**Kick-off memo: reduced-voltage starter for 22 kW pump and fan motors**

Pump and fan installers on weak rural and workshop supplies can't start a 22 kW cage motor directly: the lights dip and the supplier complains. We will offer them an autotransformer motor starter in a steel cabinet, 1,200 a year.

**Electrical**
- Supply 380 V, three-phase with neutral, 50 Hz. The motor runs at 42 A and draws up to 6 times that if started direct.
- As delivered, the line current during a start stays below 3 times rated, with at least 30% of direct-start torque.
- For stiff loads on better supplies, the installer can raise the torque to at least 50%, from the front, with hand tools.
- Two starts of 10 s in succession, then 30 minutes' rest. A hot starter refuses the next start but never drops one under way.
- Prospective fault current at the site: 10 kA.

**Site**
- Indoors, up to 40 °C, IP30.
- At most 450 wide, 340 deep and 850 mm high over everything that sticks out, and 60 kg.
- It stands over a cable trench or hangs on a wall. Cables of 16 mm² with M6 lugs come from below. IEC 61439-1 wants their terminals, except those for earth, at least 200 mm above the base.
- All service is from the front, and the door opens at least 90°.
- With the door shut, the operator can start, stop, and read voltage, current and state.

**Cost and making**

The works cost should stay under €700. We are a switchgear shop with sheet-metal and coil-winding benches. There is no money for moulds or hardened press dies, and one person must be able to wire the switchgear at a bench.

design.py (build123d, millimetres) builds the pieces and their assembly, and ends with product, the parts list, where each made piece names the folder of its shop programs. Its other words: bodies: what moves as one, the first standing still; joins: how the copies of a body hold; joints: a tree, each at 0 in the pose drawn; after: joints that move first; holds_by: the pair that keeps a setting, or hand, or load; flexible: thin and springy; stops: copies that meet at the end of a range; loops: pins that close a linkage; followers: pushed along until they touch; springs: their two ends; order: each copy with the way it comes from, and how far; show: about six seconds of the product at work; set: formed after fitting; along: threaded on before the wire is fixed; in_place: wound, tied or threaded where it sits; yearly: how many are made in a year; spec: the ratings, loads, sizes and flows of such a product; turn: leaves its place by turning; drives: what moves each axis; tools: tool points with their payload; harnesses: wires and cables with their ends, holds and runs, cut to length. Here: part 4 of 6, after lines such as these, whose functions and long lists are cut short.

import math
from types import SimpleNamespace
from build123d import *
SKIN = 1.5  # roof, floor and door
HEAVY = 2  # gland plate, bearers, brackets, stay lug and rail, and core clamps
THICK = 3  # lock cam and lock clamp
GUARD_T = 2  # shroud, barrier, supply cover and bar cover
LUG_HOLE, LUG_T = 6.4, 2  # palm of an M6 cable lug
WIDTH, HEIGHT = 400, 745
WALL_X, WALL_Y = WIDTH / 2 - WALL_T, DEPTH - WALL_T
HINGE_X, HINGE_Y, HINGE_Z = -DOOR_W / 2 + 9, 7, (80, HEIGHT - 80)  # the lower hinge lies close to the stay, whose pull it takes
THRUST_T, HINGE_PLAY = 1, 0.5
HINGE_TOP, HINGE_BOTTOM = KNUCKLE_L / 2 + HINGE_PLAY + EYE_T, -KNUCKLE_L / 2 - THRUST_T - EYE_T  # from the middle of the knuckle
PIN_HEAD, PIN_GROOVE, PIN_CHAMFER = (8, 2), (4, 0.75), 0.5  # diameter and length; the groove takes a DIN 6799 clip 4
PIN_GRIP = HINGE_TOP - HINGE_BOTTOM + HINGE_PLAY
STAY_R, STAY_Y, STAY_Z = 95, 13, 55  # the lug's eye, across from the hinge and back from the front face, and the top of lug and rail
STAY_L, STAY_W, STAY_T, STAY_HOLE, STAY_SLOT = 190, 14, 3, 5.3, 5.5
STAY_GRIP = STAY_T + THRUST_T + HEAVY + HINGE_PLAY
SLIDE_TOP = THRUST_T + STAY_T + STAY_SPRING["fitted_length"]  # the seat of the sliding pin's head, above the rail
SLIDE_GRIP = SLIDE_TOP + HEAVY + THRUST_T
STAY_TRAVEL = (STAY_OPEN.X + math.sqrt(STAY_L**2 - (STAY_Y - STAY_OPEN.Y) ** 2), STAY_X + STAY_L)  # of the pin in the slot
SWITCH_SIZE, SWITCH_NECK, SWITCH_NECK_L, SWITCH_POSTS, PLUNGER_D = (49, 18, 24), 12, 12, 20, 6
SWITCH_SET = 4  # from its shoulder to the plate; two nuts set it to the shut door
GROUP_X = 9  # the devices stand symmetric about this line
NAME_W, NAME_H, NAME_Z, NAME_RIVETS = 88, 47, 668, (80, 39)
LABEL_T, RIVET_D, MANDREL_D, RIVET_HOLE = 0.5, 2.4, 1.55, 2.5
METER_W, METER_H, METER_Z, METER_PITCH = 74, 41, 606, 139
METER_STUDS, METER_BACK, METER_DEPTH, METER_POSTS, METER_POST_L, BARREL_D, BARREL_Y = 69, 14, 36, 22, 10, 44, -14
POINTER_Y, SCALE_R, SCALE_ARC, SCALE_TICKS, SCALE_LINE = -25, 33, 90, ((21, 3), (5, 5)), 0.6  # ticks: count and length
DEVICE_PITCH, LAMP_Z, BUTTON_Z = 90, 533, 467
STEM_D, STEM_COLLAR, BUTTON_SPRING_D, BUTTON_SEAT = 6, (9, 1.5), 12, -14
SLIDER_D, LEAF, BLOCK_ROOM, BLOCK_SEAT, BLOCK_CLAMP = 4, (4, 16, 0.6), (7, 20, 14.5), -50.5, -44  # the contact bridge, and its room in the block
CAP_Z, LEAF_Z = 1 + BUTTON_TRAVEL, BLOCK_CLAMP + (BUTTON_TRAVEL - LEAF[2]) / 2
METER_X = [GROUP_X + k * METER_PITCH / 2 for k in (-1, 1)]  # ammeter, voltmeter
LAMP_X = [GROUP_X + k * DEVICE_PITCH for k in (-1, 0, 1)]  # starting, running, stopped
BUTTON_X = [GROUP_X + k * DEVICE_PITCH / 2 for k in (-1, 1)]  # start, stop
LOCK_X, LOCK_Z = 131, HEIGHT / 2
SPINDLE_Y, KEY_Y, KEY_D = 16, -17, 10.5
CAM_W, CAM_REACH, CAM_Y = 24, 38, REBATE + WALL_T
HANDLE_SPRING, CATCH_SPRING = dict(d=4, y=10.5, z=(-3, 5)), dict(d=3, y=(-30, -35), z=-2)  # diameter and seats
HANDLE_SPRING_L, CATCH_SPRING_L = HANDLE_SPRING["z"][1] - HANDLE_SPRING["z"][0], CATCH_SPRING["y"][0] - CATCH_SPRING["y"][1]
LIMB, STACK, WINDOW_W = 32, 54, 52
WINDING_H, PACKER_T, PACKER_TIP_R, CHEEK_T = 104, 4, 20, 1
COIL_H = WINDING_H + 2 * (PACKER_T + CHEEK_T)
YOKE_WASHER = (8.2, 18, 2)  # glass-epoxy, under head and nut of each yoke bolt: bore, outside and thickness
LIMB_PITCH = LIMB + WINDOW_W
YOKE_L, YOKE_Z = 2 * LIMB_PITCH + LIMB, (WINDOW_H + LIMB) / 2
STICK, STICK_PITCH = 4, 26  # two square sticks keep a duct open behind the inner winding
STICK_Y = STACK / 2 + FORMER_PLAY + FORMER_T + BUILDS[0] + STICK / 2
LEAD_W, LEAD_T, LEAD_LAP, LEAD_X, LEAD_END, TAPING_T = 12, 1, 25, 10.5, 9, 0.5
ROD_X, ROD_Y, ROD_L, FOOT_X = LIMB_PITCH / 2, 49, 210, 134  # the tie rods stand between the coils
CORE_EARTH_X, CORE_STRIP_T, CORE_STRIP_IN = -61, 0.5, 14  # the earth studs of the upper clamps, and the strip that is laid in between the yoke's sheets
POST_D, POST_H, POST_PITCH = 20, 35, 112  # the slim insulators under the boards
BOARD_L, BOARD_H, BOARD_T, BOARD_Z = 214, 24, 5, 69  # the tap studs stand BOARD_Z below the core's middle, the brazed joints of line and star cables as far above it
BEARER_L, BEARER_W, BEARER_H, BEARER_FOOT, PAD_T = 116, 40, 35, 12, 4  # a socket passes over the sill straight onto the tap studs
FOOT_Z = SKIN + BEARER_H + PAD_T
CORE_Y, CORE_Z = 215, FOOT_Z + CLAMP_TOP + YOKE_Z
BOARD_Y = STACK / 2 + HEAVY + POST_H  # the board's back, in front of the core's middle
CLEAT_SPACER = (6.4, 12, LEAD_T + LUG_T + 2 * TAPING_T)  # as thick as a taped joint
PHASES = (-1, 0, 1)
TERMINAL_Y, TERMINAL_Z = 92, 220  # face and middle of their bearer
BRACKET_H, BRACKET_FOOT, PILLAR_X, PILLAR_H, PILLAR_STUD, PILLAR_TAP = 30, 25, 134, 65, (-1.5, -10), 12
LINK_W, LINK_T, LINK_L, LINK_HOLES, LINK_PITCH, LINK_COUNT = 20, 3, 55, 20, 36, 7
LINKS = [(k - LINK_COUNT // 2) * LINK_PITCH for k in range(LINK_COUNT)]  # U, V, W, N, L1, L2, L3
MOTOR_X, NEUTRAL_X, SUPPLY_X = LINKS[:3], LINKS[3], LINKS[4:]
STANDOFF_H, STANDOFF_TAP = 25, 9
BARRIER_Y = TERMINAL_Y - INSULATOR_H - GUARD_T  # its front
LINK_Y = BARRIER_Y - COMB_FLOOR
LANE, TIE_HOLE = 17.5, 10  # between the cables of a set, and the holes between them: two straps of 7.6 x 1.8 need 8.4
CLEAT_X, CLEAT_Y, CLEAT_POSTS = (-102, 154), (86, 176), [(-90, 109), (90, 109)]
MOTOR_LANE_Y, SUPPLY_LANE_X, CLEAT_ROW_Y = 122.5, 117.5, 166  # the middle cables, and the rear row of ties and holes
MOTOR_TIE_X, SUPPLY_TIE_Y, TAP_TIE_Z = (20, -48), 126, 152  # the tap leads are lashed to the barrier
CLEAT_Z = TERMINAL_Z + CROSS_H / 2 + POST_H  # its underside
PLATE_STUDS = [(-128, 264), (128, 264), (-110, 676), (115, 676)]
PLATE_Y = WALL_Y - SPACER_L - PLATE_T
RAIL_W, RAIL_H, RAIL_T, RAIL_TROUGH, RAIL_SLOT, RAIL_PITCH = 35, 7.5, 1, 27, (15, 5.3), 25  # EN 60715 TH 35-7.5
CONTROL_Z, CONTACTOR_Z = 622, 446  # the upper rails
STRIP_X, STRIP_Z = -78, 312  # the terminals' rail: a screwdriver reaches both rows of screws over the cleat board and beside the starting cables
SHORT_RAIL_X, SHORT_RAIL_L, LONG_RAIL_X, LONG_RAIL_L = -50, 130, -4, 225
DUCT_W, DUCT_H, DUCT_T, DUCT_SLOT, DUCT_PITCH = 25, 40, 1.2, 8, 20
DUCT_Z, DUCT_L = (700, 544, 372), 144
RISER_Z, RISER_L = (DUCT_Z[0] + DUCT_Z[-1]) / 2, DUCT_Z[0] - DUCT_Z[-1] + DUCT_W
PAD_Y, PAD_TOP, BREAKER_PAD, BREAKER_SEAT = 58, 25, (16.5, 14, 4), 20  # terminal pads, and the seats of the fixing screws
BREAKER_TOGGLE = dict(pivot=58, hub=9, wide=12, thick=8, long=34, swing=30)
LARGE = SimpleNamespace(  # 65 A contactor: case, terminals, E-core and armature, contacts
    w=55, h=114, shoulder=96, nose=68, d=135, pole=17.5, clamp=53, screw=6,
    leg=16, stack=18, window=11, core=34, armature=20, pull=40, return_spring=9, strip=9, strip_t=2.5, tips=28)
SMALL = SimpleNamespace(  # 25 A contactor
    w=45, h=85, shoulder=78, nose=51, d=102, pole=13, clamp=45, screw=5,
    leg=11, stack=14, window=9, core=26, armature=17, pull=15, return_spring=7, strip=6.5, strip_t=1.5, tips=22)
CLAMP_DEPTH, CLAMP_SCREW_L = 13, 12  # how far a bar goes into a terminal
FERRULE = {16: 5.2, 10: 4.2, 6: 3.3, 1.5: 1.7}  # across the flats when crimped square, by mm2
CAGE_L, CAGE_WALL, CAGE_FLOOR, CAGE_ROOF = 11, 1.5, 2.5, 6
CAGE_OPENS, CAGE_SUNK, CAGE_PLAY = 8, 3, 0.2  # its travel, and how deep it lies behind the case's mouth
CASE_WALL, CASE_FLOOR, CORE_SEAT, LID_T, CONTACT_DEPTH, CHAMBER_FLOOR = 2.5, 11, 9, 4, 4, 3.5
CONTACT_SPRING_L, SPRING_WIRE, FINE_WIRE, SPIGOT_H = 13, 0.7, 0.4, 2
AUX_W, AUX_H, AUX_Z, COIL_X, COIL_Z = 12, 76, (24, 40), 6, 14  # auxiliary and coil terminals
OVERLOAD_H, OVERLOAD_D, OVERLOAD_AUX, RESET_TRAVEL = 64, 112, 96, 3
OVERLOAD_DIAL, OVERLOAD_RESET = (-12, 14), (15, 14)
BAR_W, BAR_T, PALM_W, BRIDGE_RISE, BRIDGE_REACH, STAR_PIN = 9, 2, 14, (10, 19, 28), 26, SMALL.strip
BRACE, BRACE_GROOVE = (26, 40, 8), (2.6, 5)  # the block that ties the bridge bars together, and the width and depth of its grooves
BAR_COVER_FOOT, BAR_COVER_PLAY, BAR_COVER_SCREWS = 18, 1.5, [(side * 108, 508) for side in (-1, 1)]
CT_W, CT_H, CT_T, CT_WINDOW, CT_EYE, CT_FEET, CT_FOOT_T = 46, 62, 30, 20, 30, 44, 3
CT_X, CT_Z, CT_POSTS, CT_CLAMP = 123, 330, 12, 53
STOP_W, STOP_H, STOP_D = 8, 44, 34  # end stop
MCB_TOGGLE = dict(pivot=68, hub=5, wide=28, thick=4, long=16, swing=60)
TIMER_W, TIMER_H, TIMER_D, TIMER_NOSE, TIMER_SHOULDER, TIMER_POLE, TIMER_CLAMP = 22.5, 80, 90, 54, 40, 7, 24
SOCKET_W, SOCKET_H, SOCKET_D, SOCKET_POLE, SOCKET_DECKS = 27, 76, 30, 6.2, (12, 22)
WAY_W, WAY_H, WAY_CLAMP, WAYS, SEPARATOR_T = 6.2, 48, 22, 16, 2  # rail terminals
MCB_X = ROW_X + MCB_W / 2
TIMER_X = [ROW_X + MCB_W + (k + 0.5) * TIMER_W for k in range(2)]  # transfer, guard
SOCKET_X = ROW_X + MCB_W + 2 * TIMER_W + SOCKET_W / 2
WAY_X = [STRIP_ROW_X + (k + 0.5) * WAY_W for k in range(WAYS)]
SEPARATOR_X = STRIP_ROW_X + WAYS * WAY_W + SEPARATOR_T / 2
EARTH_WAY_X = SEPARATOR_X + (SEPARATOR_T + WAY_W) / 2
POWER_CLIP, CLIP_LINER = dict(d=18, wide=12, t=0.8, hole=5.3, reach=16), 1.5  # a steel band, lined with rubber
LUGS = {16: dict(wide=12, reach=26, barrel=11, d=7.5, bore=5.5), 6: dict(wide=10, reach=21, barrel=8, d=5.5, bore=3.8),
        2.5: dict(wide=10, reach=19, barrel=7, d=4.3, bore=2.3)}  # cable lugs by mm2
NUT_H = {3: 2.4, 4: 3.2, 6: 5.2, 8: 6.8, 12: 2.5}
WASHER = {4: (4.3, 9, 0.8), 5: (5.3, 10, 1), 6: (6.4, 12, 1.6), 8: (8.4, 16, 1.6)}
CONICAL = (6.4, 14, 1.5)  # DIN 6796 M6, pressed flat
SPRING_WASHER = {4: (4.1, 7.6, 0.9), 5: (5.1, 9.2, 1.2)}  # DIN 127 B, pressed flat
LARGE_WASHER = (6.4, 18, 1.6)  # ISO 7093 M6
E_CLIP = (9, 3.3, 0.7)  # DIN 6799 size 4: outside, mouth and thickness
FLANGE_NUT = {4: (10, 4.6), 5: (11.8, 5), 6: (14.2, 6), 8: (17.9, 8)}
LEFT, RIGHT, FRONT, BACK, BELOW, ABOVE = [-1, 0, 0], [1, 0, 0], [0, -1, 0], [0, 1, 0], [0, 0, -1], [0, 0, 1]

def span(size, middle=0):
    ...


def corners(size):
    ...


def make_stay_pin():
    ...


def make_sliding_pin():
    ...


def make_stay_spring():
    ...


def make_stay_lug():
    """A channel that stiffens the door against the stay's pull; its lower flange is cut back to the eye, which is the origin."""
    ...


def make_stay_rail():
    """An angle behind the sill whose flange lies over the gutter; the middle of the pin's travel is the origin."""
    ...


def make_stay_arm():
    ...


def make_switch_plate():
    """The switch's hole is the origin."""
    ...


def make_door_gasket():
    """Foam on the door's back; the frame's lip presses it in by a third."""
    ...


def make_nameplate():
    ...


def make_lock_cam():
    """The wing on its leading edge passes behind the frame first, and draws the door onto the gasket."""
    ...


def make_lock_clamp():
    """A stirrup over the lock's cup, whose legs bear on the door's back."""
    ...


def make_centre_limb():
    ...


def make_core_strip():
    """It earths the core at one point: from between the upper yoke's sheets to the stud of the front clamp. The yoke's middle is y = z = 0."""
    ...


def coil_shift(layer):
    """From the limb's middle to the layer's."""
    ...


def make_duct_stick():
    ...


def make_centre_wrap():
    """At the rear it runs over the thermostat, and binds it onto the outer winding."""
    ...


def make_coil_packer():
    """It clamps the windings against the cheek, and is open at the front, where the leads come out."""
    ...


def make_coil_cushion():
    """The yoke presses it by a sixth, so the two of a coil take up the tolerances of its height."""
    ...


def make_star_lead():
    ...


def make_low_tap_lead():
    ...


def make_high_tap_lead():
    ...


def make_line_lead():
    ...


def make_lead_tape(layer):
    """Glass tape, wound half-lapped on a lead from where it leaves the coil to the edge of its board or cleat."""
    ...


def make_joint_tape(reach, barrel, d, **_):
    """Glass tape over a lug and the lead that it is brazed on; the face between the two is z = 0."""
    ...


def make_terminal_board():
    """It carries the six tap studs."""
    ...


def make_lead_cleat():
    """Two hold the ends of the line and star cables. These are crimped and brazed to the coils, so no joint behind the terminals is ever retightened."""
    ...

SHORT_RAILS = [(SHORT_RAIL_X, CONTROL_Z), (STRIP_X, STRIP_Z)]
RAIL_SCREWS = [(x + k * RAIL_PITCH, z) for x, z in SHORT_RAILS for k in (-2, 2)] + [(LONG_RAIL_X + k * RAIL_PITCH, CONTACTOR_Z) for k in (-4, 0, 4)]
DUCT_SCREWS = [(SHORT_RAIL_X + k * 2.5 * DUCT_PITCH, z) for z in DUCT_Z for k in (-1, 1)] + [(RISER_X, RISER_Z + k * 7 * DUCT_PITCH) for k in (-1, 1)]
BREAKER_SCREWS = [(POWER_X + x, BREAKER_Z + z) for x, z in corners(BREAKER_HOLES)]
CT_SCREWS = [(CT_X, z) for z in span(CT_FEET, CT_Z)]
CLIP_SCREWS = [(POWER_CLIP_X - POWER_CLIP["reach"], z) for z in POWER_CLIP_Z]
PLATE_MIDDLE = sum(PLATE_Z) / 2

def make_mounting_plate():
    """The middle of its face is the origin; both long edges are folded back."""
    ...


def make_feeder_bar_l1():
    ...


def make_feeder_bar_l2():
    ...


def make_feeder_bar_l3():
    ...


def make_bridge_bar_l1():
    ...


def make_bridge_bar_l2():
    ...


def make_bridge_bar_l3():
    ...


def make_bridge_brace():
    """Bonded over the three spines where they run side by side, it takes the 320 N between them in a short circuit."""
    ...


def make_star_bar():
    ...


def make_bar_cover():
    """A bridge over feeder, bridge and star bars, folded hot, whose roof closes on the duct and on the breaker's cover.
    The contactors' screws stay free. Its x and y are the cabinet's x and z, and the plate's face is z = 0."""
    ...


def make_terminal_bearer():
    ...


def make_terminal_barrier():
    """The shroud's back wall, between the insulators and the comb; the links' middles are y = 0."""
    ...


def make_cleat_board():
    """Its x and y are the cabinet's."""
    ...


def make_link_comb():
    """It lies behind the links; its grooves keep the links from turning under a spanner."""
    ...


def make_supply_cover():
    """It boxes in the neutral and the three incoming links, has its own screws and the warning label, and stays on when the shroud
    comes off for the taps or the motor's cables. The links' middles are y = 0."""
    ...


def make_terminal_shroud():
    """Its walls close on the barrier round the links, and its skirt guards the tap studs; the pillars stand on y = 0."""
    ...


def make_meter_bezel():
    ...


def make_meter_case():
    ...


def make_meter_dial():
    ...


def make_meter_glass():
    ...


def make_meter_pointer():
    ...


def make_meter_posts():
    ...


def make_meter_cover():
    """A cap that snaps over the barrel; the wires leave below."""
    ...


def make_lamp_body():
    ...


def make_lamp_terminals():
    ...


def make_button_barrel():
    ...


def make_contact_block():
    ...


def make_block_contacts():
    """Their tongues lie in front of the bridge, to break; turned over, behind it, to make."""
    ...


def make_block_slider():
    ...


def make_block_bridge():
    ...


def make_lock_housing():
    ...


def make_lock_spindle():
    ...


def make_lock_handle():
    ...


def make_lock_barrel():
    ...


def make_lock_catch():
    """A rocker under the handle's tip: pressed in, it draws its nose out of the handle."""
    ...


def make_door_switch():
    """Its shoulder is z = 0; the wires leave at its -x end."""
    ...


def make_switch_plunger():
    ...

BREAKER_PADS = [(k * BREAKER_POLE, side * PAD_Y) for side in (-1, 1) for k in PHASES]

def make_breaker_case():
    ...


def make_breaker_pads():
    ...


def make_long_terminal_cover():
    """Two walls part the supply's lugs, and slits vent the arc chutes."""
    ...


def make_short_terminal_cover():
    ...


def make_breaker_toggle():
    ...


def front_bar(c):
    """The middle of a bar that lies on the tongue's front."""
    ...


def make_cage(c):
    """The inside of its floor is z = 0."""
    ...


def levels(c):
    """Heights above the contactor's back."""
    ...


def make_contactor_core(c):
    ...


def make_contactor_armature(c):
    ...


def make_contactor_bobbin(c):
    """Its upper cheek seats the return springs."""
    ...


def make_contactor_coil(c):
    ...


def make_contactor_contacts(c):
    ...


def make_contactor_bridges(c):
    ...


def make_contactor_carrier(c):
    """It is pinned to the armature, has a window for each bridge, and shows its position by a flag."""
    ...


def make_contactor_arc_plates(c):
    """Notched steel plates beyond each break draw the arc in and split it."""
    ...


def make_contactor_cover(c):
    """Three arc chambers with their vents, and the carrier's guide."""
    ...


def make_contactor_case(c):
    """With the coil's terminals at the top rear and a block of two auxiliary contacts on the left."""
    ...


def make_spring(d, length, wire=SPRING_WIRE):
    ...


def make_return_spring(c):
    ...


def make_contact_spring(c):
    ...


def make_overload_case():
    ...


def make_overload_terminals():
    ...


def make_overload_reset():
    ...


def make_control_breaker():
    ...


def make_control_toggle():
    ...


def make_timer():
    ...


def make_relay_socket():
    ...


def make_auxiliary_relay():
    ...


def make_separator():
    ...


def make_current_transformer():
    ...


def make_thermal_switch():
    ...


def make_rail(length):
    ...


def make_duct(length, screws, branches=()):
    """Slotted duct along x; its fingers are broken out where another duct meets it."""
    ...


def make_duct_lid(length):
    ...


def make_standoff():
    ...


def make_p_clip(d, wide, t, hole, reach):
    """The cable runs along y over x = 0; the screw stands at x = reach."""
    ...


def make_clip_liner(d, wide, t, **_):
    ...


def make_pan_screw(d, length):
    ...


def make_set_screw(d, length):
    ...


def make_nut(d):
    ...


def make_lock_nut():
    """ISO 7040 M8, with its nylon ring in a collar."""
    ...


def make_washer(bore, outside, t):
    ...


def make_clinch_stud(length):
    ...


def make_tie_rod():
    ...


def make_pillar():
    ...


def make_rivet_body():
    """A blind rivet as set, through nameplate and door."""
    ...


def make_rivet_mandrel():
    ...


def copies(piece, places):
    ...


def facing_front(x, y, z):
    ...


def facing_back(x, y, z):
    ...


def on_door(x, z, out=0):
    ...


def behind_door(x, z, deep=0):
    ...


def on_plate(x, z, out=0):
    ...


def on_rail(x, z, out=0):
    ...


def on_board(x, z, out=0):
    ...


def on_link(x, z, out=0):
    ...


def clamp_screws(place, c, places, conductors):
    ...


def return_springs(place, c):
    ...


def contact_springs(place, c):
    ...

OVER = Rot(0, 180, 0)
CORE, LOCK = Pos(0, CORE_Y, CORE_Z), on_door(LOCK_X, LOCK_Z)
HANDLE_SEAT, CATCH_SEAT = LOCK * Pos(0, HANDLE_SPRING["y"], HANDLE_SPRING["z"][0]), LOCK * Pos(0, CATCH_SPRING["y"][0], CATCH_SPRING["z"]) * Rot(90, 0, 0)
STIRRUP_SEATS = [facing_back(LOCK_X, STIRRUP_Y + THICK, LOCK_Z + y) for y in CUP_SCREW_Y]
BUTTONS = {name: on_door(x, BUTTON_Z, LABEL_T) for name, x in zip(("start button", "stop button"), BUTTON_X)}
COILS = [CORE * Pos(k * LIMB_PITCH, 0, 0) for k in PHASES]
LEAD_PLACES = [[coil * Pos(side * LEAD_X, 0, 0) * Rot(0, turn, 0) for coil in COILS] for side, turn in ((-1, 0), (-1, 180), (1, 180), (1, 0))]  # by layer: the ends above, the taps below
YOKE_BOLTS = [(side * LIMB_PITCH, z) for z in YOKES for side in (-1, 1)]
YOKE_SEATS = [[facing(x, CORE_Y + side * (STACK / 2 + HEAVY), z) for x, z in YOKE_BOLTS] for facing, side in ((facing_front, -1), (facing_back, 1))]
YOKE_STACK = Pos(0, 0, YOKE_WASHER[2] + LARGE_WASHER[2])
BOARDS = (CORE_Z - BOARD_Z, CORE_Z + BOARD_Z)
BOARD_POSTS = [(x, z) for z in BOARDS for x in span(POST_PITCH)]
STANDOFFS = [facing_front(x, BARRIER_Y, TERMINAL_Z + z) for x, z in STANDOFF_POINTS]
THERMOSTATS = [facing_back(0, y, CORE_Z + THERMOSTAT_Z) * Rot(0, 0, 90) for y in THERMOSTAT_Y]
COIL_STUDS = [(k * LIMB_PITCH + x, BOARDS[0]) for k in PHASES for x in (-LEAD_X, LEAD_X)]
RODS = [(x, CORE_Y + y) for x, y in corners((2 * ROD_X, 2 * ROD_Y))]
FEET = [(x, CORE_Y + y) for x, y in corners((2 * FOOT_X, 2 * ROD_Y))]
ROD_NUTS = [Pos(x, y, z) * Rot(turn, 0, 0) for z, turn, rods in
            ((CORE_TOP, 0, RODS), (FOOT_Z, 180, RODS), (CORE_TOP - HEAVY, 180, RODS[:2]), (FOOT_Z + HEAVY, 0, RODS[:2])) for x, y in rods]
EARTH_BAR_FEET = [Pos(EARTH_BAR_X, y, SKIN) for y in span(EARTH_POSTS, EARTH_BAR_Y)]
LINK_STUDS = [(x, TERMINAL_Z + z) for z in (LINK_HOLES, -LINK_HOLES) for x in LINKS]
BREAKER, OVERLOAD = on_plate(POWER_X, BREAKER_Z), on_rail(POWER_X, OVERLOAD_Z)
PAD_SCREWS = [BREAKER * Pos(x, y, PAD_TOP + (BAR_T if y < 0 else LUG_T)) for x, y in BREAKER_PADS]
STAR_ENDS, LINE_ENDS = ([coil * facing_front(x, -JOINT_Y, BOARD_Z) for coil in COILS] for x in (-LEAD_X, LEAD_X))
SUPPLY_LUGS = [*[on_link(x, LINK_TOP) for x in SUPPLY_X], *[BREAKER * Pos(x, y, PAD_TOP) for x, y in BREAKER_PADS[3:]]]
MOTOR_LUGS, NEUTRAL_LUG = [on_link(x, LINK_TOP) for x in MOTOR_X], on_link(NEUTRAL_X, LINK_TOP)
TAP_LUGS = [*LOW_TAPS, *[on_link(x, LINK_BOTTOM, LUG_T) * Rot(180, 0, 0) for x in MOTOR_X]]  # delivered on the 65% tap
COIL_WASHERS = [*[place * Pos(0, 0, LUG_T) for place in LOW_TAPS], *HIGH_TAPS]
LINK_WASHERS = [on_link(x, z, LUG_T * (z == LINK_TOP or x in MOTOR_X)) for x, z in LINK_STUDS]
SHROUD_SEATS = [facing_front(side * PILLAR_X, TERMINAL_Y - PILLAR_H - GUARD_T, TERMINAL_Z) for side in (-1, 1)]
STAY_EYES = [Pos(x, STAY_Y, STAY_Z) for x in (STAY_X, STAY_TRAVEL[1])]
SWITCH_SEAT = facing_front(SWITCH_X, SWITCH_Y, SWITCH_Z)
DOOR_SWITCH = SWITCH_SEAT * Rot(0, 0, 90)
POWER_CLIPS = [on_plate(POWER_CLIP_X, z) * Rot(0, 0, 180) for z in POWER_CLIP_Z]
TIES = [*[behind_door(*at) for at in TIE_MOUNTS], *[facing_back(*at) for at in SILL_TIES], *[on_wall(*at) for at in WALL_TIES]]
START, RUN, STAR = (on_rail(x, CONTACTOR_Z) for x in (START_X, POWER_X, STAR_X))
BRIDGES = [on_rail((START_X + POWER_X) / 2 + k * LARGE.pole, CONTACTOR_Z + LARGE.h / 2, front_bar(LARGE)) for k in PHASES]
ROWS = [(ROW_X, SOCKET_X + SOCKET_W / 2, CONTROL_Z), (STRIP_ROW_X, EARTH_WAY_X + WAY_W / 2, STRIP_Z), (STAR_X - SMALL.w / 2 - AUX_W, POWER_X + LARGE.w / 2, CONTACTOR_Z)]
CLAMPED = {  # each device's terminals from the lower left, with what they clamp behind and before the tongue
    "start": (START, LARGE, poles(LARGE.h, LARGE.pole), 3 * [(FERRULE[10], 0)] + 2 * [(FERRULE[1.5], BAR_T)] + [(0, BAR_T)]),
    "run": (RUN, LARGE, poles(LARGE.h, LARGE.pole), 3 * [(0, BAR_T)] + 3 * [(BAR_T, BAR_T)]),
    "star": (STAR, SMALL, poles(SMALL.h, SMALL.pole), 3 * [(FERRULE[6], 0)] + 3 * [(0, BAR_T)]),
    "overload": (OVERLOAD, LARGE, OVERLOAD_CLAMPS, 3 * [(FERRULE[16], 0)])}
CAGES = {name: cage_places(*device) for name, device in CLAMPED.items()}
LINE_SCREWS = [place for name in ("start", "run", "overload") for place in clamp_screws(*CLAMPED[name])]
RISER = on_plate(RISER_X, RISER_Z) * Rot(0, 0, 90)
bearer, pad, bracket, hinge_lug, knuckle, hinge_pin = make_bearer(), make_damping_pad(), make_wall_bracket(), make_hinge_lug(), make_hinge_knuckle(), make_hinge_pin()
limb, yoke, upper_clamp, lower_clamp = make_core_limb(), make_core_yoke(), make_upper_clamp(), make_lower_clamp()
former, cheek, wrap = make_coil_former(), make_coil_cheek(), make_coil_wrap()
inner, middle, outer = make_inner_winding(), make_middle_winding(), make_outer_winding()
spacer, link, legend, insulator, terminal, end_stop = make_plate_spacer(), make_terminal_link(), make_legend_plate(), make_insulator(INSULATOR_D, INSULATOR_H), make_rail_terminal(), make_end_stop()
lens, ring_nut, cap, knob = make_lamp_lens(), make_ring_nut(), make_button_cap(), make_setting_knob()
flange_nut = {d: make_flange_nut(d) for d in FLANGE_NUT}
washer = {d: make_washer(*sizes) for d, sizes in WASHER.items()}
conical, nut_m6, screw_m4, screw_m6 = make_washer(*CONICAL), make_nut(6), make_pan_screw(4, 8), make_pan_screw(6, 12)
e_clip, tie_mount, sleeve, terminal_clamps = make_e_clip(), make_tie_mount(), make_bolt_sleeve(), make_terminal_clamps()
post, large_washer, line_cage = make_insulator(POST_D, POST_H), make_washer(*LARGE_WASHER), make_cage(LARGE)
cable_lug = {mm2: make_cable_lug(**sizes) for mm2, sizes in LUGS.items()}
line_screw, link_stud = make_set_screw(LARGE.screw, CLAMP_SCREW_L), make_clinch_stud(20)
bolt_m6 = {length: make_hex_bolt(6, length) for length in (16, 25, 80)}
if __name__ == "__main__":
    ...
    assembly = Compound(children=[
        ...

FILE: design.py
        *[Pos(HINGE_X, HINGE_Y, z + HINGE_TOP - PIN_GRIP - PIN_GROOVE[1]) * e_clip for z in HINGE_Z],  # Hinge clip
        STAY_EYES[0] * make_stay_lug(),  # Stay lug-1
        Pos(sum(STAY_TRAVEL) / 2, STAY_Y, STAY_Z) * make_stay_rail(),  # Stay rail-1
        STAY_EYES[0] * Pos(STAY_L / 2, 0, THRUST_T) * make_stay_arm(),  # Stay arm-1
        *copies(washer[5], [*STAY_EYES, STAY_EYES[1] * Pos(0, 0, -HEAVY - THRUST_T)]),  # Stay washer
        STAY_EYES[0] * Pos(0, 0, THRUST_T + STAY_T) * make_stay_pin(),  # Stay pin-1
        STAY_EYES[1] * Pos(0, 0, SLIDE_TOP) * make_sliding_pin(),  # Sliding pin-1
        STAY_EYES[1] * Pos(0, 0, THRUST_T + STAY_T) * make_stay_spring(),  # Stay spring-1
        STAY_EYES[0] * Pos(0, 0, THRUST_T + STAY_T - STAY_GRIP - PIN_GROOVE[1]) * e_clip,  # Stay clip-1
        STAY_EYES[1] * Pos(0, 0, SLIDE_TOP - SLIDE_GRIP - E_CLIP[2]) * Rot(0, 0, 180) * e_clip,  # Stay clip-2
        SWITCH_SEAT * Pos(0, 0, SWITCH_SET) * make_switch_plate(),  # Switch plate-1
        DOOR_SWITCH * make_door_switch(),  # Door switch-1
        DOOR_SWITCH * make_switch_plunger(),  # Door switch plunger-1
        *[DOOR_SWITCH * Pos(0, 0, SWITCH_SET + z) * make_nut(SWITCH_NECK) for z in (HEAVY, -NUT_H[SWITCH_NECK])],  # Door switch nut
        on_door(0, HEIGHT / 2, -SKIN) * make_door_gasket(),  # Door gasket-1
        on_door(GROUP_X, NAME_Z) * make_nameplate(),  # Nameplate-1
        *[on_door(GROUP_X + x, NAME_Z + z, LABEL_T) * make_rivet_body() for x, z in corners(NAME_RIVETS)],  # Blind rivet body
        *[on_door(GROUP_X + x, NAME_Z + z, LABEL_T) * make_rivet_mandrel() for x, z in corners(NAME_RIVETS)],  # Blind rivet mandrel
        *[on_door(x, METER_Z) * make_meter_bezel() for x in METER_X],  # Meter bezel
        *[on_door(x, METER_Z) * make_meter_case() for x in METER_X],  # Meter case
        *[on_door(x, METER_Z) * make_meter_dial() for x in METER_X],  # Meter dial
        *[on_door(x, METER_Z) * make_meter_glass() for x in METER_X],  # Meter glass
        *[on_door(x, METER_Z + POINTER_Y) * Rot(0, 0, SCALE_ARC / 2) * make_meter_pointer() for x in METER_X],  # Meter pointer
        *[on_door(x, METER_Z) * make_meter_posts() for x in METER_X],  # Meter terminals
        *[facing_back(stud, METER_BACK, METER_Z) * make_nut(3) for x in METER_X for stud in span(METER_STUDS, x)],  # Meter nut
        *[facing_back(post, METER_DEPTH + 2, METER_Z + BARREL_Y) * flange_nut[4] for x in METER_X for post in span(METER_POSTS, x)],  # Meter terminal nut
        *copies(make_meter_cover(), [on_door(x, METER_Z + BARREL_Y) for x in METER_X]),  # Meter cover
        *[on_door(x, LAMP_Z) * make_lamp_body() for x in LAMP_X],  # Lamp body
        on_door(LAMP_X[0], LAMP_Z) * lens,  # Yellow lens-1
        on_door(LAMP_X[1], LAMP_Z) * lens,  # Green lens-1
        on_door(LAMP_X[2], LAMP_Z) * lens,  # Red lens-1
        *[on_door(x, LAMP_Z) * make_lamp_terminals() for x in LAMP_X],  # Lamp terminals
        *[behind_door(x, LAMP_Z) * ring_nut for x in LAMP_X],  # Lamp nut
        *[on_door(x, BUTTON_Z) * legend for x in BUTTON_X],  # Legend plate
        *copies(make_button_barrel(), BUTTONS.values()),  # Button barrel
        BUTTONS["start button"] * cap,  # Start button-1
        BUTTONS["stop button"] * cap,  # Stop button-1
        *copies(make_spring(BUTTON_SPRING_D, CAP_Z - BUTTON_SEAT), [place * Pos(0, 0, BUTTON_SEAT) for place in BUTTONS.values()]),  # Button spring
        *[behind_door(x, BUTTON_Z) * ring_nut for x in BUTTON_X],  # Button nut
        *copies(make_contact_block(), BUTTONS.values()),  # Contact block
        *copies(make_block_contacts(), [BUTTONS["start button"] * Pos(0, 0, 2 * BLOCK_CLAMP) * OVER, BUTTONS["stop button"]]),  # Button contacts
        *copies(make_block_slider(), BUTTONS.values()),  # Button slider
        *copies(make_block_bridge(), BUTTONS.values()),  # Button bridge
        *copies(make_spring(SLIDER_D, LEAF_Z - BLOCK_SEAT, FINE_WIRE), [place * Pos(0, 0, BLOCK_SEAT) for place in BUTTONS.values()]),  # Button bridge spring
        LOCK * make_lock_housing(),  # Lock housing-1
        LOCK * make_lock_spindle(),  # Lock spindle-1
        LOCK * make_lock_handle(),  # Lock handle-1
        LOCK * make_lock_barrel(),  # Lock barrel-1
        LOCK * make_lock_catch(),  # Lock catch-1
        HANDLE_SEAT * make_spring(HANDLE_SPRING["d"], HANDLE_SPRING_L, FINE_WIRE),  # Handle spring-1
        CATCH_SEAT * make_spring(CATCH_SPRING["d"], CATCH_SPRING_L, FINE_WIRE),  # Catch spring-1
        LOCK * make_lock_clamp(),  # Lock clamp-1
        *copies(make_washer(*SPRING_WASHER[4]), STIRRUP_SEATS),  # Lock screw washer
        *[place * Pos(0, 0, SPRING_WASHER[4][2]) * make_pan_screw(4, 12) for place in STIRRUP_SEATS],  # Lock screw
        LOCK * Pos(0, SPINDLE_Y, -CAM_Y) * make_lock_cam(),  # Lock cam-1
        facing_back(LOCK_X, CAM_Y + THICK, LOCK_Z + SPINDLE_Y) * washer[5],  # Cam washer-1
        facing_back(LOCK_X, CAM_Y + THICK + WASHER[5][2], LOCK_Z + SPINDLE_Y) * make_washer(*SPRING_WASHER[5]),  # Cam lock washer-1
        facing_back(LOCK_X, CAM_Y + THICK + WASHER[5][2] + SPRING_WASHER[5][2], LOCK_Z + SPINDLE_Y) * make_pan_screw(5, 10),  # Cam screw-1
        *[place * tie_mount for place in TIES],  # Tie mount

        *[Pos(side * FOOT_X, CORE_Y, SKIN + BEARER_H) * pad for side in (-1, 1)],  # Damping pad
        *[CORE * Rot(0, turn, 0) * Pos(-LIMB_PITCH, 0, 0) * limb for turn in (0, 180)],  # Core limb
        CORE * make_centre_limb(),  # Centre limb-1
        *[CORE * Rot(0, turn, 0) * Pos(0, 0, YOKE_Z) * yoke for turn in (180, 0)],  # Core yoke
        CORE * Pos(CORE_EARTH_X, 0, YOKE_Z) * make_core_strip(),  # Core strip-1
        *[facing_front(x, CORE_Y, z) * sleeve for x, z in YOKE_BOLTS],  # Bolt sleeve
        *[CORE * OVER * Rot(0, 0, turn) * Pos(0, -STACK / 2, YOKE_Z) * lower_clamp for turn in (0, 180)],  # Lower clamp
        *[CORE * Rot(0, 0, turn) * Pos(0, -STACK / 2, YOKE_Z) * upper_clamp for turn in (0, 180)],  # Upper clamp
        *copies(make_washer(*YOKE_WASHER), sum(YOKE_SEATS, [])),  # Insulating washer
        *[place * Pos(0, 0, YOKE_WASHER[2]) * large_washer for place in sum(YOKE_SEATS, [])],  # Yoke washer
        *[place * YOKE_STACK * bolt_m6[80] for place in YOKE_SEATS[1]],  # Yoke bolt
        *[place * YOKE_STACK * flange_nut[6] for place in YOKE_SEATS[0]],  # Yoke nut
        *[Pos(x, y, CORE_Z + ROD_L / 2) * make_tie_rod() for x, y in RODS],  # Tie rod
        *copies(flange_nut[6], ROD_NUTS),  # Tie rod nut
        *[Pos(x, y, FOOT_Z + HEAVY) * washer[8] for x, y in FEET],  # Foot washer
        *[Pos(x, y, FOOT_Z + HEAVY + WASHER[8][2]) * make_lock_nut() for x, y in FEET],  # Foot nut
        *[coil * former for coil in COILS],  # Coil former
        *[coil * Pos(0, 0, z) * cheek for coil in COILS for z in span(COIL_H - CHEEK_T)],  # Coil cheek
        *copies(make_coil_cushion(), [coil * Rot(0, turn, 0) * Pos(0, 0, COIL_H / 2) for coil in COILS for turn in (180, 0)]),  # Coil cushion
        *copies(make_coil_packer(), [coil * Pos(0, 0, z) for coil in COILS for z in span(WINDING_H + PACKER_T)]),  # Coil packer
        *[coil * coil_shift(0) * inner for coil in COILS],  # Inner winding

        *copies(make_duct_stick(), [coil * Pos(x, STICK_Y) for coil in COILS for x in span(STICK_PITCH)]),  # Duct stick
        *[coil * coil_shift(1) * middle for coil in COILS],  # Middle winding
        *[coil * coil_shift(2) * outer for coil in COILS],  # Outer winding
        *[coil * coil_shift(3) * wrap for coil in COILS[::2]],  # Coil wrap
        COILS[1] * coil_shift(3) * make_centre_wrap(),  # Centre wrap-1
        *copies(make_star_lead(), LEAD_PLACES[0]),  # Star lead
        *copies(make_low_tap_lead(), LEAD_PLACES[1]),  # Low tap lead
        *copies(make_high_tap_lead(), LEAD_PLACES[2]),  # High tap lead
        *copies(make_line_lead(), LEAD_PLACES[3]),  # Line lead
        *copies(make_lead_tape(0), LEAD_PLACES[0]),  # Star lead tape
        *copies(make_lead_tape(1), LEAD_PLACES[1]),  # Low tap lead tape
        *copies(make_lead_tape(2), LEAD_PLACES[2]),  # High tap lead tape
        *copies(make_lead_tape(3), LEAD_PLACES[3]),  # Line lead tape
        *[facing_front(x, CORE_Y - STACK / 2, z) * make_clinch_stud(12) for x, z in BOARD_POSTS],  # Insulator stud
        *[facing_front(x, CORE_Y - STACK / 2 - HEAVY, z) * post for x, z in BOARD_POSTS],  # Board insulator
        on_board(0, BOARDS[0], -BOARD_T) * make_terminal_board(),  # Terminal board-1
        *copies(make_lead_cleat(), [on_board(0, BOARDS[1], out) for out in (-BOARD_T, CLEAT_SPACER[2])]),  # Lead cleat
        *copies(make_washer(*CLEAT_SPACER), [on_board(x, z) for x, z in BOARD_POSTS[2:]]),  # Lead cleat spacer
        *[on_board(x, z, CLEAT_SPACER[2] + BOARD_T) * make_pan_screw(6, 20) for x, z in BOARD_POSTS[2:]],  # Lead cleat screw
        *[on_board(x, z) * screw_m6 for x, z in BOARD_POSTS[:2]],  # Board screw
        *[facing_back(x, CORE_Y - BOARD_Y + LEAD_T, z) * bolt_m6[25] for x, z in COIL_STUDS],  # Coil terminal bolt
        *[on_board(x, z) * flange_nut[6] for x, z in COIL_STUDS],  # Coil terminal back nut
        *[place * cable_lug[6] for place in STAR_ENDS],  # Star lug
        *[place * cable_lug[16] for place in LINE_ENDS],  # Line lug
        *copies(make_joint_tape(**LUGS[6]), STAR_ENDS),  # Star joint tape
        *copies(make_joint_tape(**LUGS[16]), LINE_ENDS),  # Line joint tape
        *[place * cable_lug[16] for place in TAP_LUGS],  # Tap lug
        *[place * conical for place in COIL_WASHERS],  # Coil terminal washer
        *[place * Pos(0, 0, CONICAL[2]) * nut_m6 for place in COIL_WASHERS],  # Coil terminal nut
        *copies(make_thermal_switch(), THERMOSTATS),  # Thermal switch

        facing_front(0, TERMINAL_Y, TERMINAL_Z) * make_terminal_bearer(),  # Terminal bearer-1
        *[facing_front(x, TERMINAL_Y, TERMINAL_Z) * insulator for x in LINKS],  # Terminal insulator
        *[facing_back(x, TERMINAL_Y + HEAVY, TERMINAL_Z) * screw_m6 for x in LINKS],  # Insulator screw
        facing_front(0, BARRIER_Y + GUARD_T, TERMINAL_Z) * make_terminal_barrier(),  # Terminal barrier-1
        facing_front(0, BARRIER_Y, TERMINAL_Z) * make_link_comb(),  # Link comb-1
        *[on_link(x, TERMINAL_Z, -LINK_T) * link for x in LINKS],  # Terminal link
        *[on_link(x, TERMINAL_Z) * conical for x in LINKS],  # Link screw washer
        *[on_link(x, TERMINAL_Z, CONICAL[2]) * bolt_m6[16] for x in LINKS],  # Link screw
        *[on_link(x, z, -LINK_T) * link_stud for x, z in LINK_STUDS],  # Link stud
        *[place * cable_lug[16] for place in MOTOR_LUGS],  # Motor lug
        *[place * cable_lug[16] for place in SUPPLY_LUGS],  # Supply lug
        NEUTRAL_LUG * cable_lug[2.5],  # Neutral lug-1
        *[place * conical for place in LINK_WASHERS],  # Link washer
        *[place * Pos(0, 0, CONICAL[2]) * nut_m6 for place in LINK_WASHERS],  # Link nut
        *copies(make_standoff(), STANDOFFS),  # Cover standoff
        facing_front(0, BARRIER_Y - STANDOFF_H - GUARD_T, TERMINAL_Z) * make_supply_cover(),  # Supply cover-1
        *[place * end * make_pan_screw(4, 10) for end in (Pos(0, 0, -GUARD_T) * OVER, Pos(0, 0, STANDOFF_H + GUARD_T)) for place in STANDOFFS],  # Cover screw
        *[facing_front(side * PILLAR_X, TERMINAL_Y, TERMINAL_Z) * make_pillar() for side in (-1, 1)],  # Shroud pillar
        facing_front(0, TERMINAL_Y - PILLAR_H - GUARD_T, TERMINAL_Z) * make_terminal_shroud(),  # Terminal shroud-1
        *copies(large_washer, SHROUD_SEATS),  # Shroud washer
        *[place * Pos(0, 0, LARGE_WASHER[2]) * screw_m6 for place in SHROUD_SEATS],  # Shroud screw
        *[Pos(x, y, CLEAT_Z - POST_H) * post for x, y in CLEAT_POSTS],  # Cleat post
        Pos(0, 0, CLEAT_Z) * make_cleat_board(),  # Cleat board-1
        *[Pos(x, y, z) * Rot(turn, 0, 0) * screw_m6 for z, turn in ((CLEAT_Z - POST_H - HEAVY, 180), (CLEAT_Z + BOARD_T, 0)) for x, y in CLEAT_POSTS],  # Cleat screw

        on_plate(0, PLATE_MIDDLE) * make_mounting_plate(),  # Mounting plate-1
        *copies(spacer, [*[facing_front(x, WALL_Y, z) for x, z in PLATE_STUDS], *EARTH_BAR_FEET]),  # Plate spacer
        *[on_plate(x, z) * flange_nut[8] for x, z in PLATE_STUDS],  # Plate nut
        *[on_plate(x, z) * make_rail(SHORT_RAIL_L) for x, z in SHORT_RAILS],  # Short rail
        on_plate(LONG_RAIL_X, CONTACTOR_Z) * make_rail(LONG_RAIL_L),  # Long rail-1
        *[on_plate(x, z, RAIL_T) * screw_m4 for x, z in RAIL_SCREWS],  # Rail screw
        *[on_rail(x, z) * end_stop for left, right, z in ROWS for x in (left - STOP_W / 2, right + STOP_W / 2)],  # End stop
        *[on_plate(SHORT_RAIL_X, z) * make_duct(DUCT_L, 5 * DUCT_PITCH) for z in DUCT_Z],  # Duct
        *[on_plate(SHORT_RAIL_X, z, DUCT_H) * make_duct_lid(DUCT_L) for z in DUCT_Z],  # Duct lid
        RISER * make_duct(RISER_L, 14 * DUCT_PITCH, [z - RISER_Z for z in DUCT_Z]),  # Riser duct-1
        RISER * Pos(0, 0, DUCT_H) * make_duct_lid(RISER_L),  # Riser lid-1
        *[on_plate(x, z, DUCT_T) * screw_m4 for x, z in DUCT_SCREWS],  # Duct screw
        BREAKER * make_breaker_case(),  # Main breaker-1
        BREAKER * make_breaker_pads(),  # Main breaker pads-1
        BREAKER * Pos(0, 0, BREAKER_TOGGLE["pivot"]) * Rot(BREAKER_TOGGLE["swing"] / 2, 0, 0) * make_breaker_toggle(),  # Main breaker toggle-1
        *[on_plate(x, z, BREAKER_SEAT) * make_pan_screw(5, 25) for x, z in BREAKER_SCREWS],  # Breaker screw
        BREAKER * make_long_terminal_cover(),  # Long terminal cover-1
        BREAKER * Rot(0, 0, 180) * make_short_terminal_cover(),  # Short terminal cover-1
        *[place * conical for place in PAD_SCREWS],  # Pad washer
        *[place * Pos(0, 0, CONICAL[2]) * screw_m6 for place in PAD_SCREWS],  # Pad screw
        BREAKER * Pos(*BREAKER_PADS[0], PAD_TOP) * make_feeder_bar_l1(),  # Feeder bar L1-1
        BREAKER * Pos(*BREAKER_PADS[1], PAD_TOP) * make_feeder_bar_l2(),  # Feeder bar L2-1
        BREAKER * Pos(*BREAKER_PADS[2], PAD_TOP) * make_feeder_bar_l3(),  # Feeder bar L3-1
        BRIDGES[0] * make_bridge_bar_l1(),  # Bridge bar L1-1
        BRIDGES[1] * make_bridge_bar_l2(),  # Bridge bar L2-1
        BRIDGES[2] * make_bridge_bar_l3(),  # Bridge bar L3-1
        BRIDGES[1] * Pos(0, BRIDGE_RISE[1], BRIDGE_REACH + BRACE[2] - BRACE_GROOVE[1]) * Rot(0, 0, 90) * OVER * make_bridge_brace(),  # Bridge brace-1
        STAR * Pos(0, SMALL.h / 2, front_bar(SMALL)) * make_star_bar(),  # Star bar-1
        on_plate(0, 0) * make_bar_cover(),  # Bar cover-1
        *[on_plate(x, z, GUARD_T) * washer[4] for x, z in BAR_COVER_SCREWS],  # Bar cover washer
        *[on_plate(x, z, GUARD_T + WASHER[4][2]) * screw_m4 for x, z in BAR_COVER_SCREWS],  # Bar cover screw
        *copies(make_contactor_case(LARGE), (START, RUN)),  # Line contactor
        *copies(make_contactor_cover(LARGE), (START, RUN)),  # Line contactor cover
        *copies(line_cage, CAGES["start"] + CAGES["run"]),  # Line contactor terminals
        *copies(make_contactor_contacts(LARGE), (START, RUN)),  # Line contactor contacts
        *copies(make_contactor_arc_plates(LARGE), (START, RUN)),  # Line contactor arc plates
        *copies(make_contactor_core(LARGE), [place * Pos(0, 0, CORE_SEAT) for place in (START, RUN)]),  # Line contactor core
        *copies(make_contactor_bobbin(LARGE), (START, RUN)),  # Line contactor bobbin
        *copies(make_contactor_coil(LARGE), (START, RUN)),  # Line contactor coil
        *copies(make_contactor_armature(LARGE), [place * Pos(0, 0, levels(LARGE).armature) * OVER for place in (START, RUN)]),  # Line contactor armature
        *copies(make_contactor_carrier(LARGE), (START, RUN)),  # Line contactor carrier
        *copies(make_contactor_bridges(LARGE), (START, RUN)),  # Line contactor bridges
        *copies(make_return_spring(LARGE), return_springs(START, LARGE) + return_springs(RUN, LARGE)),  # Line return spring
        *copies(make_contact_spring(LARGE), contact_springs(START, LARGE) + contact_springs(RUN, LARGE)),  # Line contact spring
        STAR * make_contactor_case(SMALL),  # Star contactor-1
        STAR * make_contactor_cover(SMALL),  # Star contactor cover-1
        *copies(make_cage(SMALL), CAGES["star"]),  # Star contactor terminals
        STAR * make_contactor_contacts(SMALL),  # Star contactor contacts-1
        STAR * make_contactor_arc_plates(SMALL),  # Star contactor arc plates-1
        STAR * Pos(0, 0, CORE_SEAT) * make_contactor_core(SMALL),  # Star contactor core-1
        STAR * make_contactor_bobbin(SMALL),  # Star contactor bobbin-1
        STAR * make_contactor_coil(SMALL),  # Star contactor coil-1
        STAR * Pos(0, 0, levels(SMALL).armature) * OVER * make_contactor_armature(SMALL),  # Star contactor armature-1
        STAR * make_contactor_carrier(SMALL),  # Star contactor carrier-1
        STAR * make_contactor_bridges(SMALL),  # Star contactor bridges-1
        *copies(make_return_spring(SMALL), return_springs(STAR, SMALL)),  # Star return spring
        *copies(make_contact_spring(SMALL), contact_springs(STAR, SMALL)),  # Star contact spring
        OVERLOAD * make_overload_case(),  # Overload relay-1
        OVERLOAD * make_overload_terminals(),  # Overload terminals-1
        *copies(line_cage, CAGES["overload"]),  # Overload cage
        OVERLOAD * Pos(*OVERLOAD_DIAL, OVERLOAD_D) * knob,  # Overload dial-1
        OVERLOAD * Pos(*OVERLOAD_RESET, OVERLOAD_D) * make_overload_reset(),  # Overload reset-1
        *[place * line_screw for place in LINE_SCREWS],  # Line terminal screw
        *[place * make_set_screw(SMALL.screw, CLAMP_SCREW_L) for place in clamp_screws(*CLAMPED["star"])],  # Star terminal screw
        on_rail(MCB_X, CONTROL_Z) * make_control_breaker(),  # Control breaker-1
        on_rail(MCB_X, CONTROL_Z, MCB_TOGGLE["pivot"]) * Rot(MCB_TOGGLE["swing"] / 2, 0, 0) * make_control_toggle(),  # Control breaker toggle-1
        on_rail(TIMER_X[0], CONTROL_Z) * make_timer(),  # Timer-1
        on_rail(TIMER_X[0], CONTROL_Z, TIMER_D) * knob,  # Timer dial-1
        on_rail(TIMER_X[1], CONTROL_Z) * make_timer(),  # Guard timer-1
        on_rail(TIMER_X[1], CONTROL_Z, TIMER_D) * knob,  # Guard timer dial-1
        on_rail(SOCKET_X, CONTROL_Z) * make_relay_socket(),  # Relay socket-1
        on_rail(SOCKET_X, CONTROL_Z, SOCKET_D) * make_auxiliary_relay(),  # Auxiliary relay-1
        *[on_rail(x, STRIP_Z) * terminal for x in WAY_X],  # Rail terminal
        *[on_rail(x, STRIP_Z) * terminal_clamps for x in WAY_X],  # Rail terminal clamps
        on_rail(SEPARATOR_X, STRIP_Z) * make_separator(),  # Separator-1
        on_rail(EARTH_WAY_X, STRIP_Z) * terminal,  # Earth terminal-1
        on_rail(EARTH_WAY_X, STRIP_Z) * terminal_clamps,  # Earth terminal clamps-1
        on_plate(CT_X, CT_Z) * make_current_transformer(),  # Current transformer-1
        *[on_plate(x, z, CT_FOOT_T) * screw_m4 for x, z in CT_SCREWS],  # Current transformer screw
        *copies(make_p_clip(**POWER_CLIP), POWER_CLIPS),  # Cable clip
        *copies(make_clip_liner(**POWER_CLIP), POWER_CLIPS),  # Cable clip liner
        *[on_plate(x, z, 2 * POWER_CLIP["t"]) * make_pan_screw(5, 10) for x, z in CLIP_SCREWS],  # Cable clip screw
    ])


# ---------------------------------------------------------------- Wiring
# Supply: 380 V, three phases, 42 A, from the site to the three right-hand links; neutral to the middle link, and on to terminal NI; earth to the earth bar.
# Motor, running: links, main breaker, feeder bars, run contactor KM3, overload relay FR, 16 mm2 to the three left-hand links.
# Motor, starting: bridge bars, start contactor KM1, line leads, 65% taps, left-hand links; star leads to star contactor KM2.
# Control: 220 V, 1 A, from L1 through control breaker QF2, whose feed is 0.5 m long and lies in ducts (IEC 60204-1, 7.2.8). The numbers are the nets.
#   1 door switch 14 FR 2 stop 3 ((start 4 thermal switch 15 thermal switch) or KM1 or guard timer KT2) 5: coil of KT2
#   So a hot coil bars the next start and never cuts one short. KT2 is set 3 s later than KT1: it ends a failed start, and holds itself until stop is pressed
#   5 not KT2 6 not KM3 7: coil of KT1; 7 not KA 8: coils of KM1 and KM2, yellow lamp
#   3 (transfer timer KT1 or KA) 9: coil of relay KA; 9 not KM1 10 not KM2 11: coil of KM3, green lamp
#   14 not KM2 12 not KA 13: red lamp. So lamps and buttons are dead while the door is open
# Meters: the voltmeter between 1 and V2 (L2 through QF2); the ammeter on S1 and S2, 5 A from the current transformer on L3.

def point(place, x=0, y=0, z=0):
    return list((place * Pos(x, y, z)).position)


def wire_end(copy, out, place, pins, by="ferrule"):
    """The wires on one side of a device; pins: their places on it."""
    pins = {name: point(place, *at) for name, at in pins.items()}
    return {"on": copy, "by": by, "at": [sum(v) / len(pins) for v in zip(*pins.values())], "out": out, "pins": pins}


def lug(copy, place, out, by="ring M6"):
    """A bond's ring lug on an earth stud."""
    return {"on": copy, "by": by, "at": point(place), "out": out, "row": [round(v) for v in place.z_axis.direction]}


def crimped(copy, name, place, mm2, out=ABOVE):
    """A cable's end in the barrel of a drawn lug."""
    sizes = LUGS[mm2]
    return {"on": copy, "drawn": name, "by": "ring M6", "at": point(place, 0, sizes["reach"], sizes["d"] / 2), "out": out}


def dressed(*via, **more):
    return {"via": list(via), "dressed": True, **more}


def tie(at, along, on="Cleat board-1"):
    return {"tie": on, "at": at, "along": along}


def cleat_hole(x, y):
    return {"by": "Cleat board-1", "at": [x, y, CLEAT_Z + BOARD_T / 2], "along": BELOW, "after": "Cleat board-1"}


def held(way, cuts, tag):
    """A way of points and holds: its holds by name, and the way with the free length at its start and after each hold."""
    holds, via = {}, [cuts[0]]
    for step in way:
        if isinstance(step, dict):
            holds[name := f"{tag}{len(holds) + 1}"] = step
            via += [name, cuts[len(holds)]]
        else:
            via.append(step)
    return holds, via


def cable(name, n, net, after, a, b, way, size, amps):
    holds, via = held(way, POWER_CUTS[name][n - 1], "hold")
    return {"name": f"{name} {n}", "after": after, "ends": {"a": a, "b": b}, "holds": holds, "runs": [dressed("a", *via, "b")], "wires": [[net, "a.1", "b.1", size, amps]]}


def mouth(device, k, mm2):
    """Where a ferrule enters a device's terminal; the first three point down."""
    return point(CAGES[device][k], 0, math.copysign(CAGE_L / 2 + CAGE_SUNK, k - 2.5), FERRULE[mm2] / 2)


def clamp_end(piece, device, k, mm2, **more):
    return {"on": f"{piece}-{k + 1}", "by": "ferrule", "at": mouth(device, k, mm2), "out": BELOW if k < 3 else ABOVE, **more}


def strip_end(nets, side):
    ways = [STRIP_NETS.index(net) for net in nets]
    return wire_end(f"Rail terminal clamps-{ways[len(ways) // 2] + 1}", [0, 0, side], on_rail(0, STRIP_Z), {net: (WAY_X[k], side * WAY_H / 2, WAY_CLAMP) for net, k in zip(nets, ways)})


def contactor_ends(name, copy, place, first, c):
    """Coil, and upper and lower side of the auxiliary block: the contact named first, and the break contact 21-22."""
    aux = -(c.w + AUX_W) / 2
    return {f"{name}c": wire_end(copy, ABOVE, place, {"A1": (-COIL_X, c.h / 2, COIL_Z), "A2": (COIL_X, c.h / 2, COIL_Z)}),
            **{name + tag: wire_end(copy, [0, 0, side], place, {pin: (aux, side * AUX_H / 2, z) for pin, z in zip(pins, AUX_Z)})
               for tag, side, pins in (("t", 1, ("21", *first[:1])), ("b", -1, ("22", *first[1:])))}}


def timer_ends(name, copy, x, upper, lower):
    """upper and lower: the terminals of each side from the left, None where one stays free."""
    return {name + tag: wire_end(copy, [0, 0, side], on_rail(x, CONTROL_Z), {pin: (k * TIMER_POLE, side * TIMER_H / 2, TIMER_CLAMP) for k, pin in zip(PHASES, pins) if pin})
            for tag, side, pins in (("t", 1, upper), ("b", -1, lower))}


def socket_end(side, pins):
    return wire_end("Relay socket-1", [0, 0, side], on_rail(SOCKET_X, CONTROL_Z),
                    {pin: ((column - 1.5) * SOCKET_POLE, side * SOCKET_H / 2, SOCKET_DECKS[deck]) for pin, (column, deck) in pins.items()})


def chain(net, size, amps, *pins):
    return [[net, a, b, size, amps] for a, b in zip(pins, pins[1:])]


COLOURS = ("yellow", "green", "red")  # L1, L2, L3
STRIP_NETS = ["N", "13", "11", "8", "4", "3", "2", "1", "V2", "S1", "S2", "4T", "5", "14", "1D", "NI"]
CLIP_Y, DUCT_Y = PLATE_Y - POWER_CLIP["d"] / 2 - POWER_CLIP["t"], PLATE_Y - 20

# The power cables are dressed side by side; each set crosses the cabinet on a level of its own
LUG_Y, COIL_LUG_Y = LINK_Y - LINK_T - LUGS[16]["d"] / 2, CORE_Y - BOARD_Y - BOARD_T - FLANGE_NUT[6][1] - LUGS[16]["d"] / 2
TAP_LUG_Y = LINK_Y - LINK_T - LUG_T + LUGS[16]["d"] / 2
LANE_Z = CLEAT_Z + BOARD_T + LUGS[16]["d"] / 2
LINE_LEVELS, STAR_LEVELS, TAP_LEVEL, NEUTRAL_LEVELS = (365, 320, 254), (378, 263), 120, (284, 271, 264)  # z
SUPPLY_RISE_Y = 200  # L1 and L2 rise before the current transformer, tied together


def supply_way(k):
    """From the rear over the cleat board to a link; L3 comes through the current transformer."""
    x, link = SUPPLY_LANE_X + k * LANE, SUPPLY_X[k + 1]
    down = [*[[CT_X, PLATE_Y - CT_EYE, z] for z in (CT_Z + CT_T, LANE_Z)], [x, SUPPLY_RISE_Y, LANE_Z]] if k == 1 else [[x, SUPPLY_RISE_Y, LANE_Z]]
    return [*down, *[tie([x, y, LANE_Z], FRONT) for y in (CLEAT_ROW_Y, SUPPLY_TIE_Y)], [x, CLEAT_Y[0], LANE_Z], [link, LUG_Y, LANE_Z + 3]]
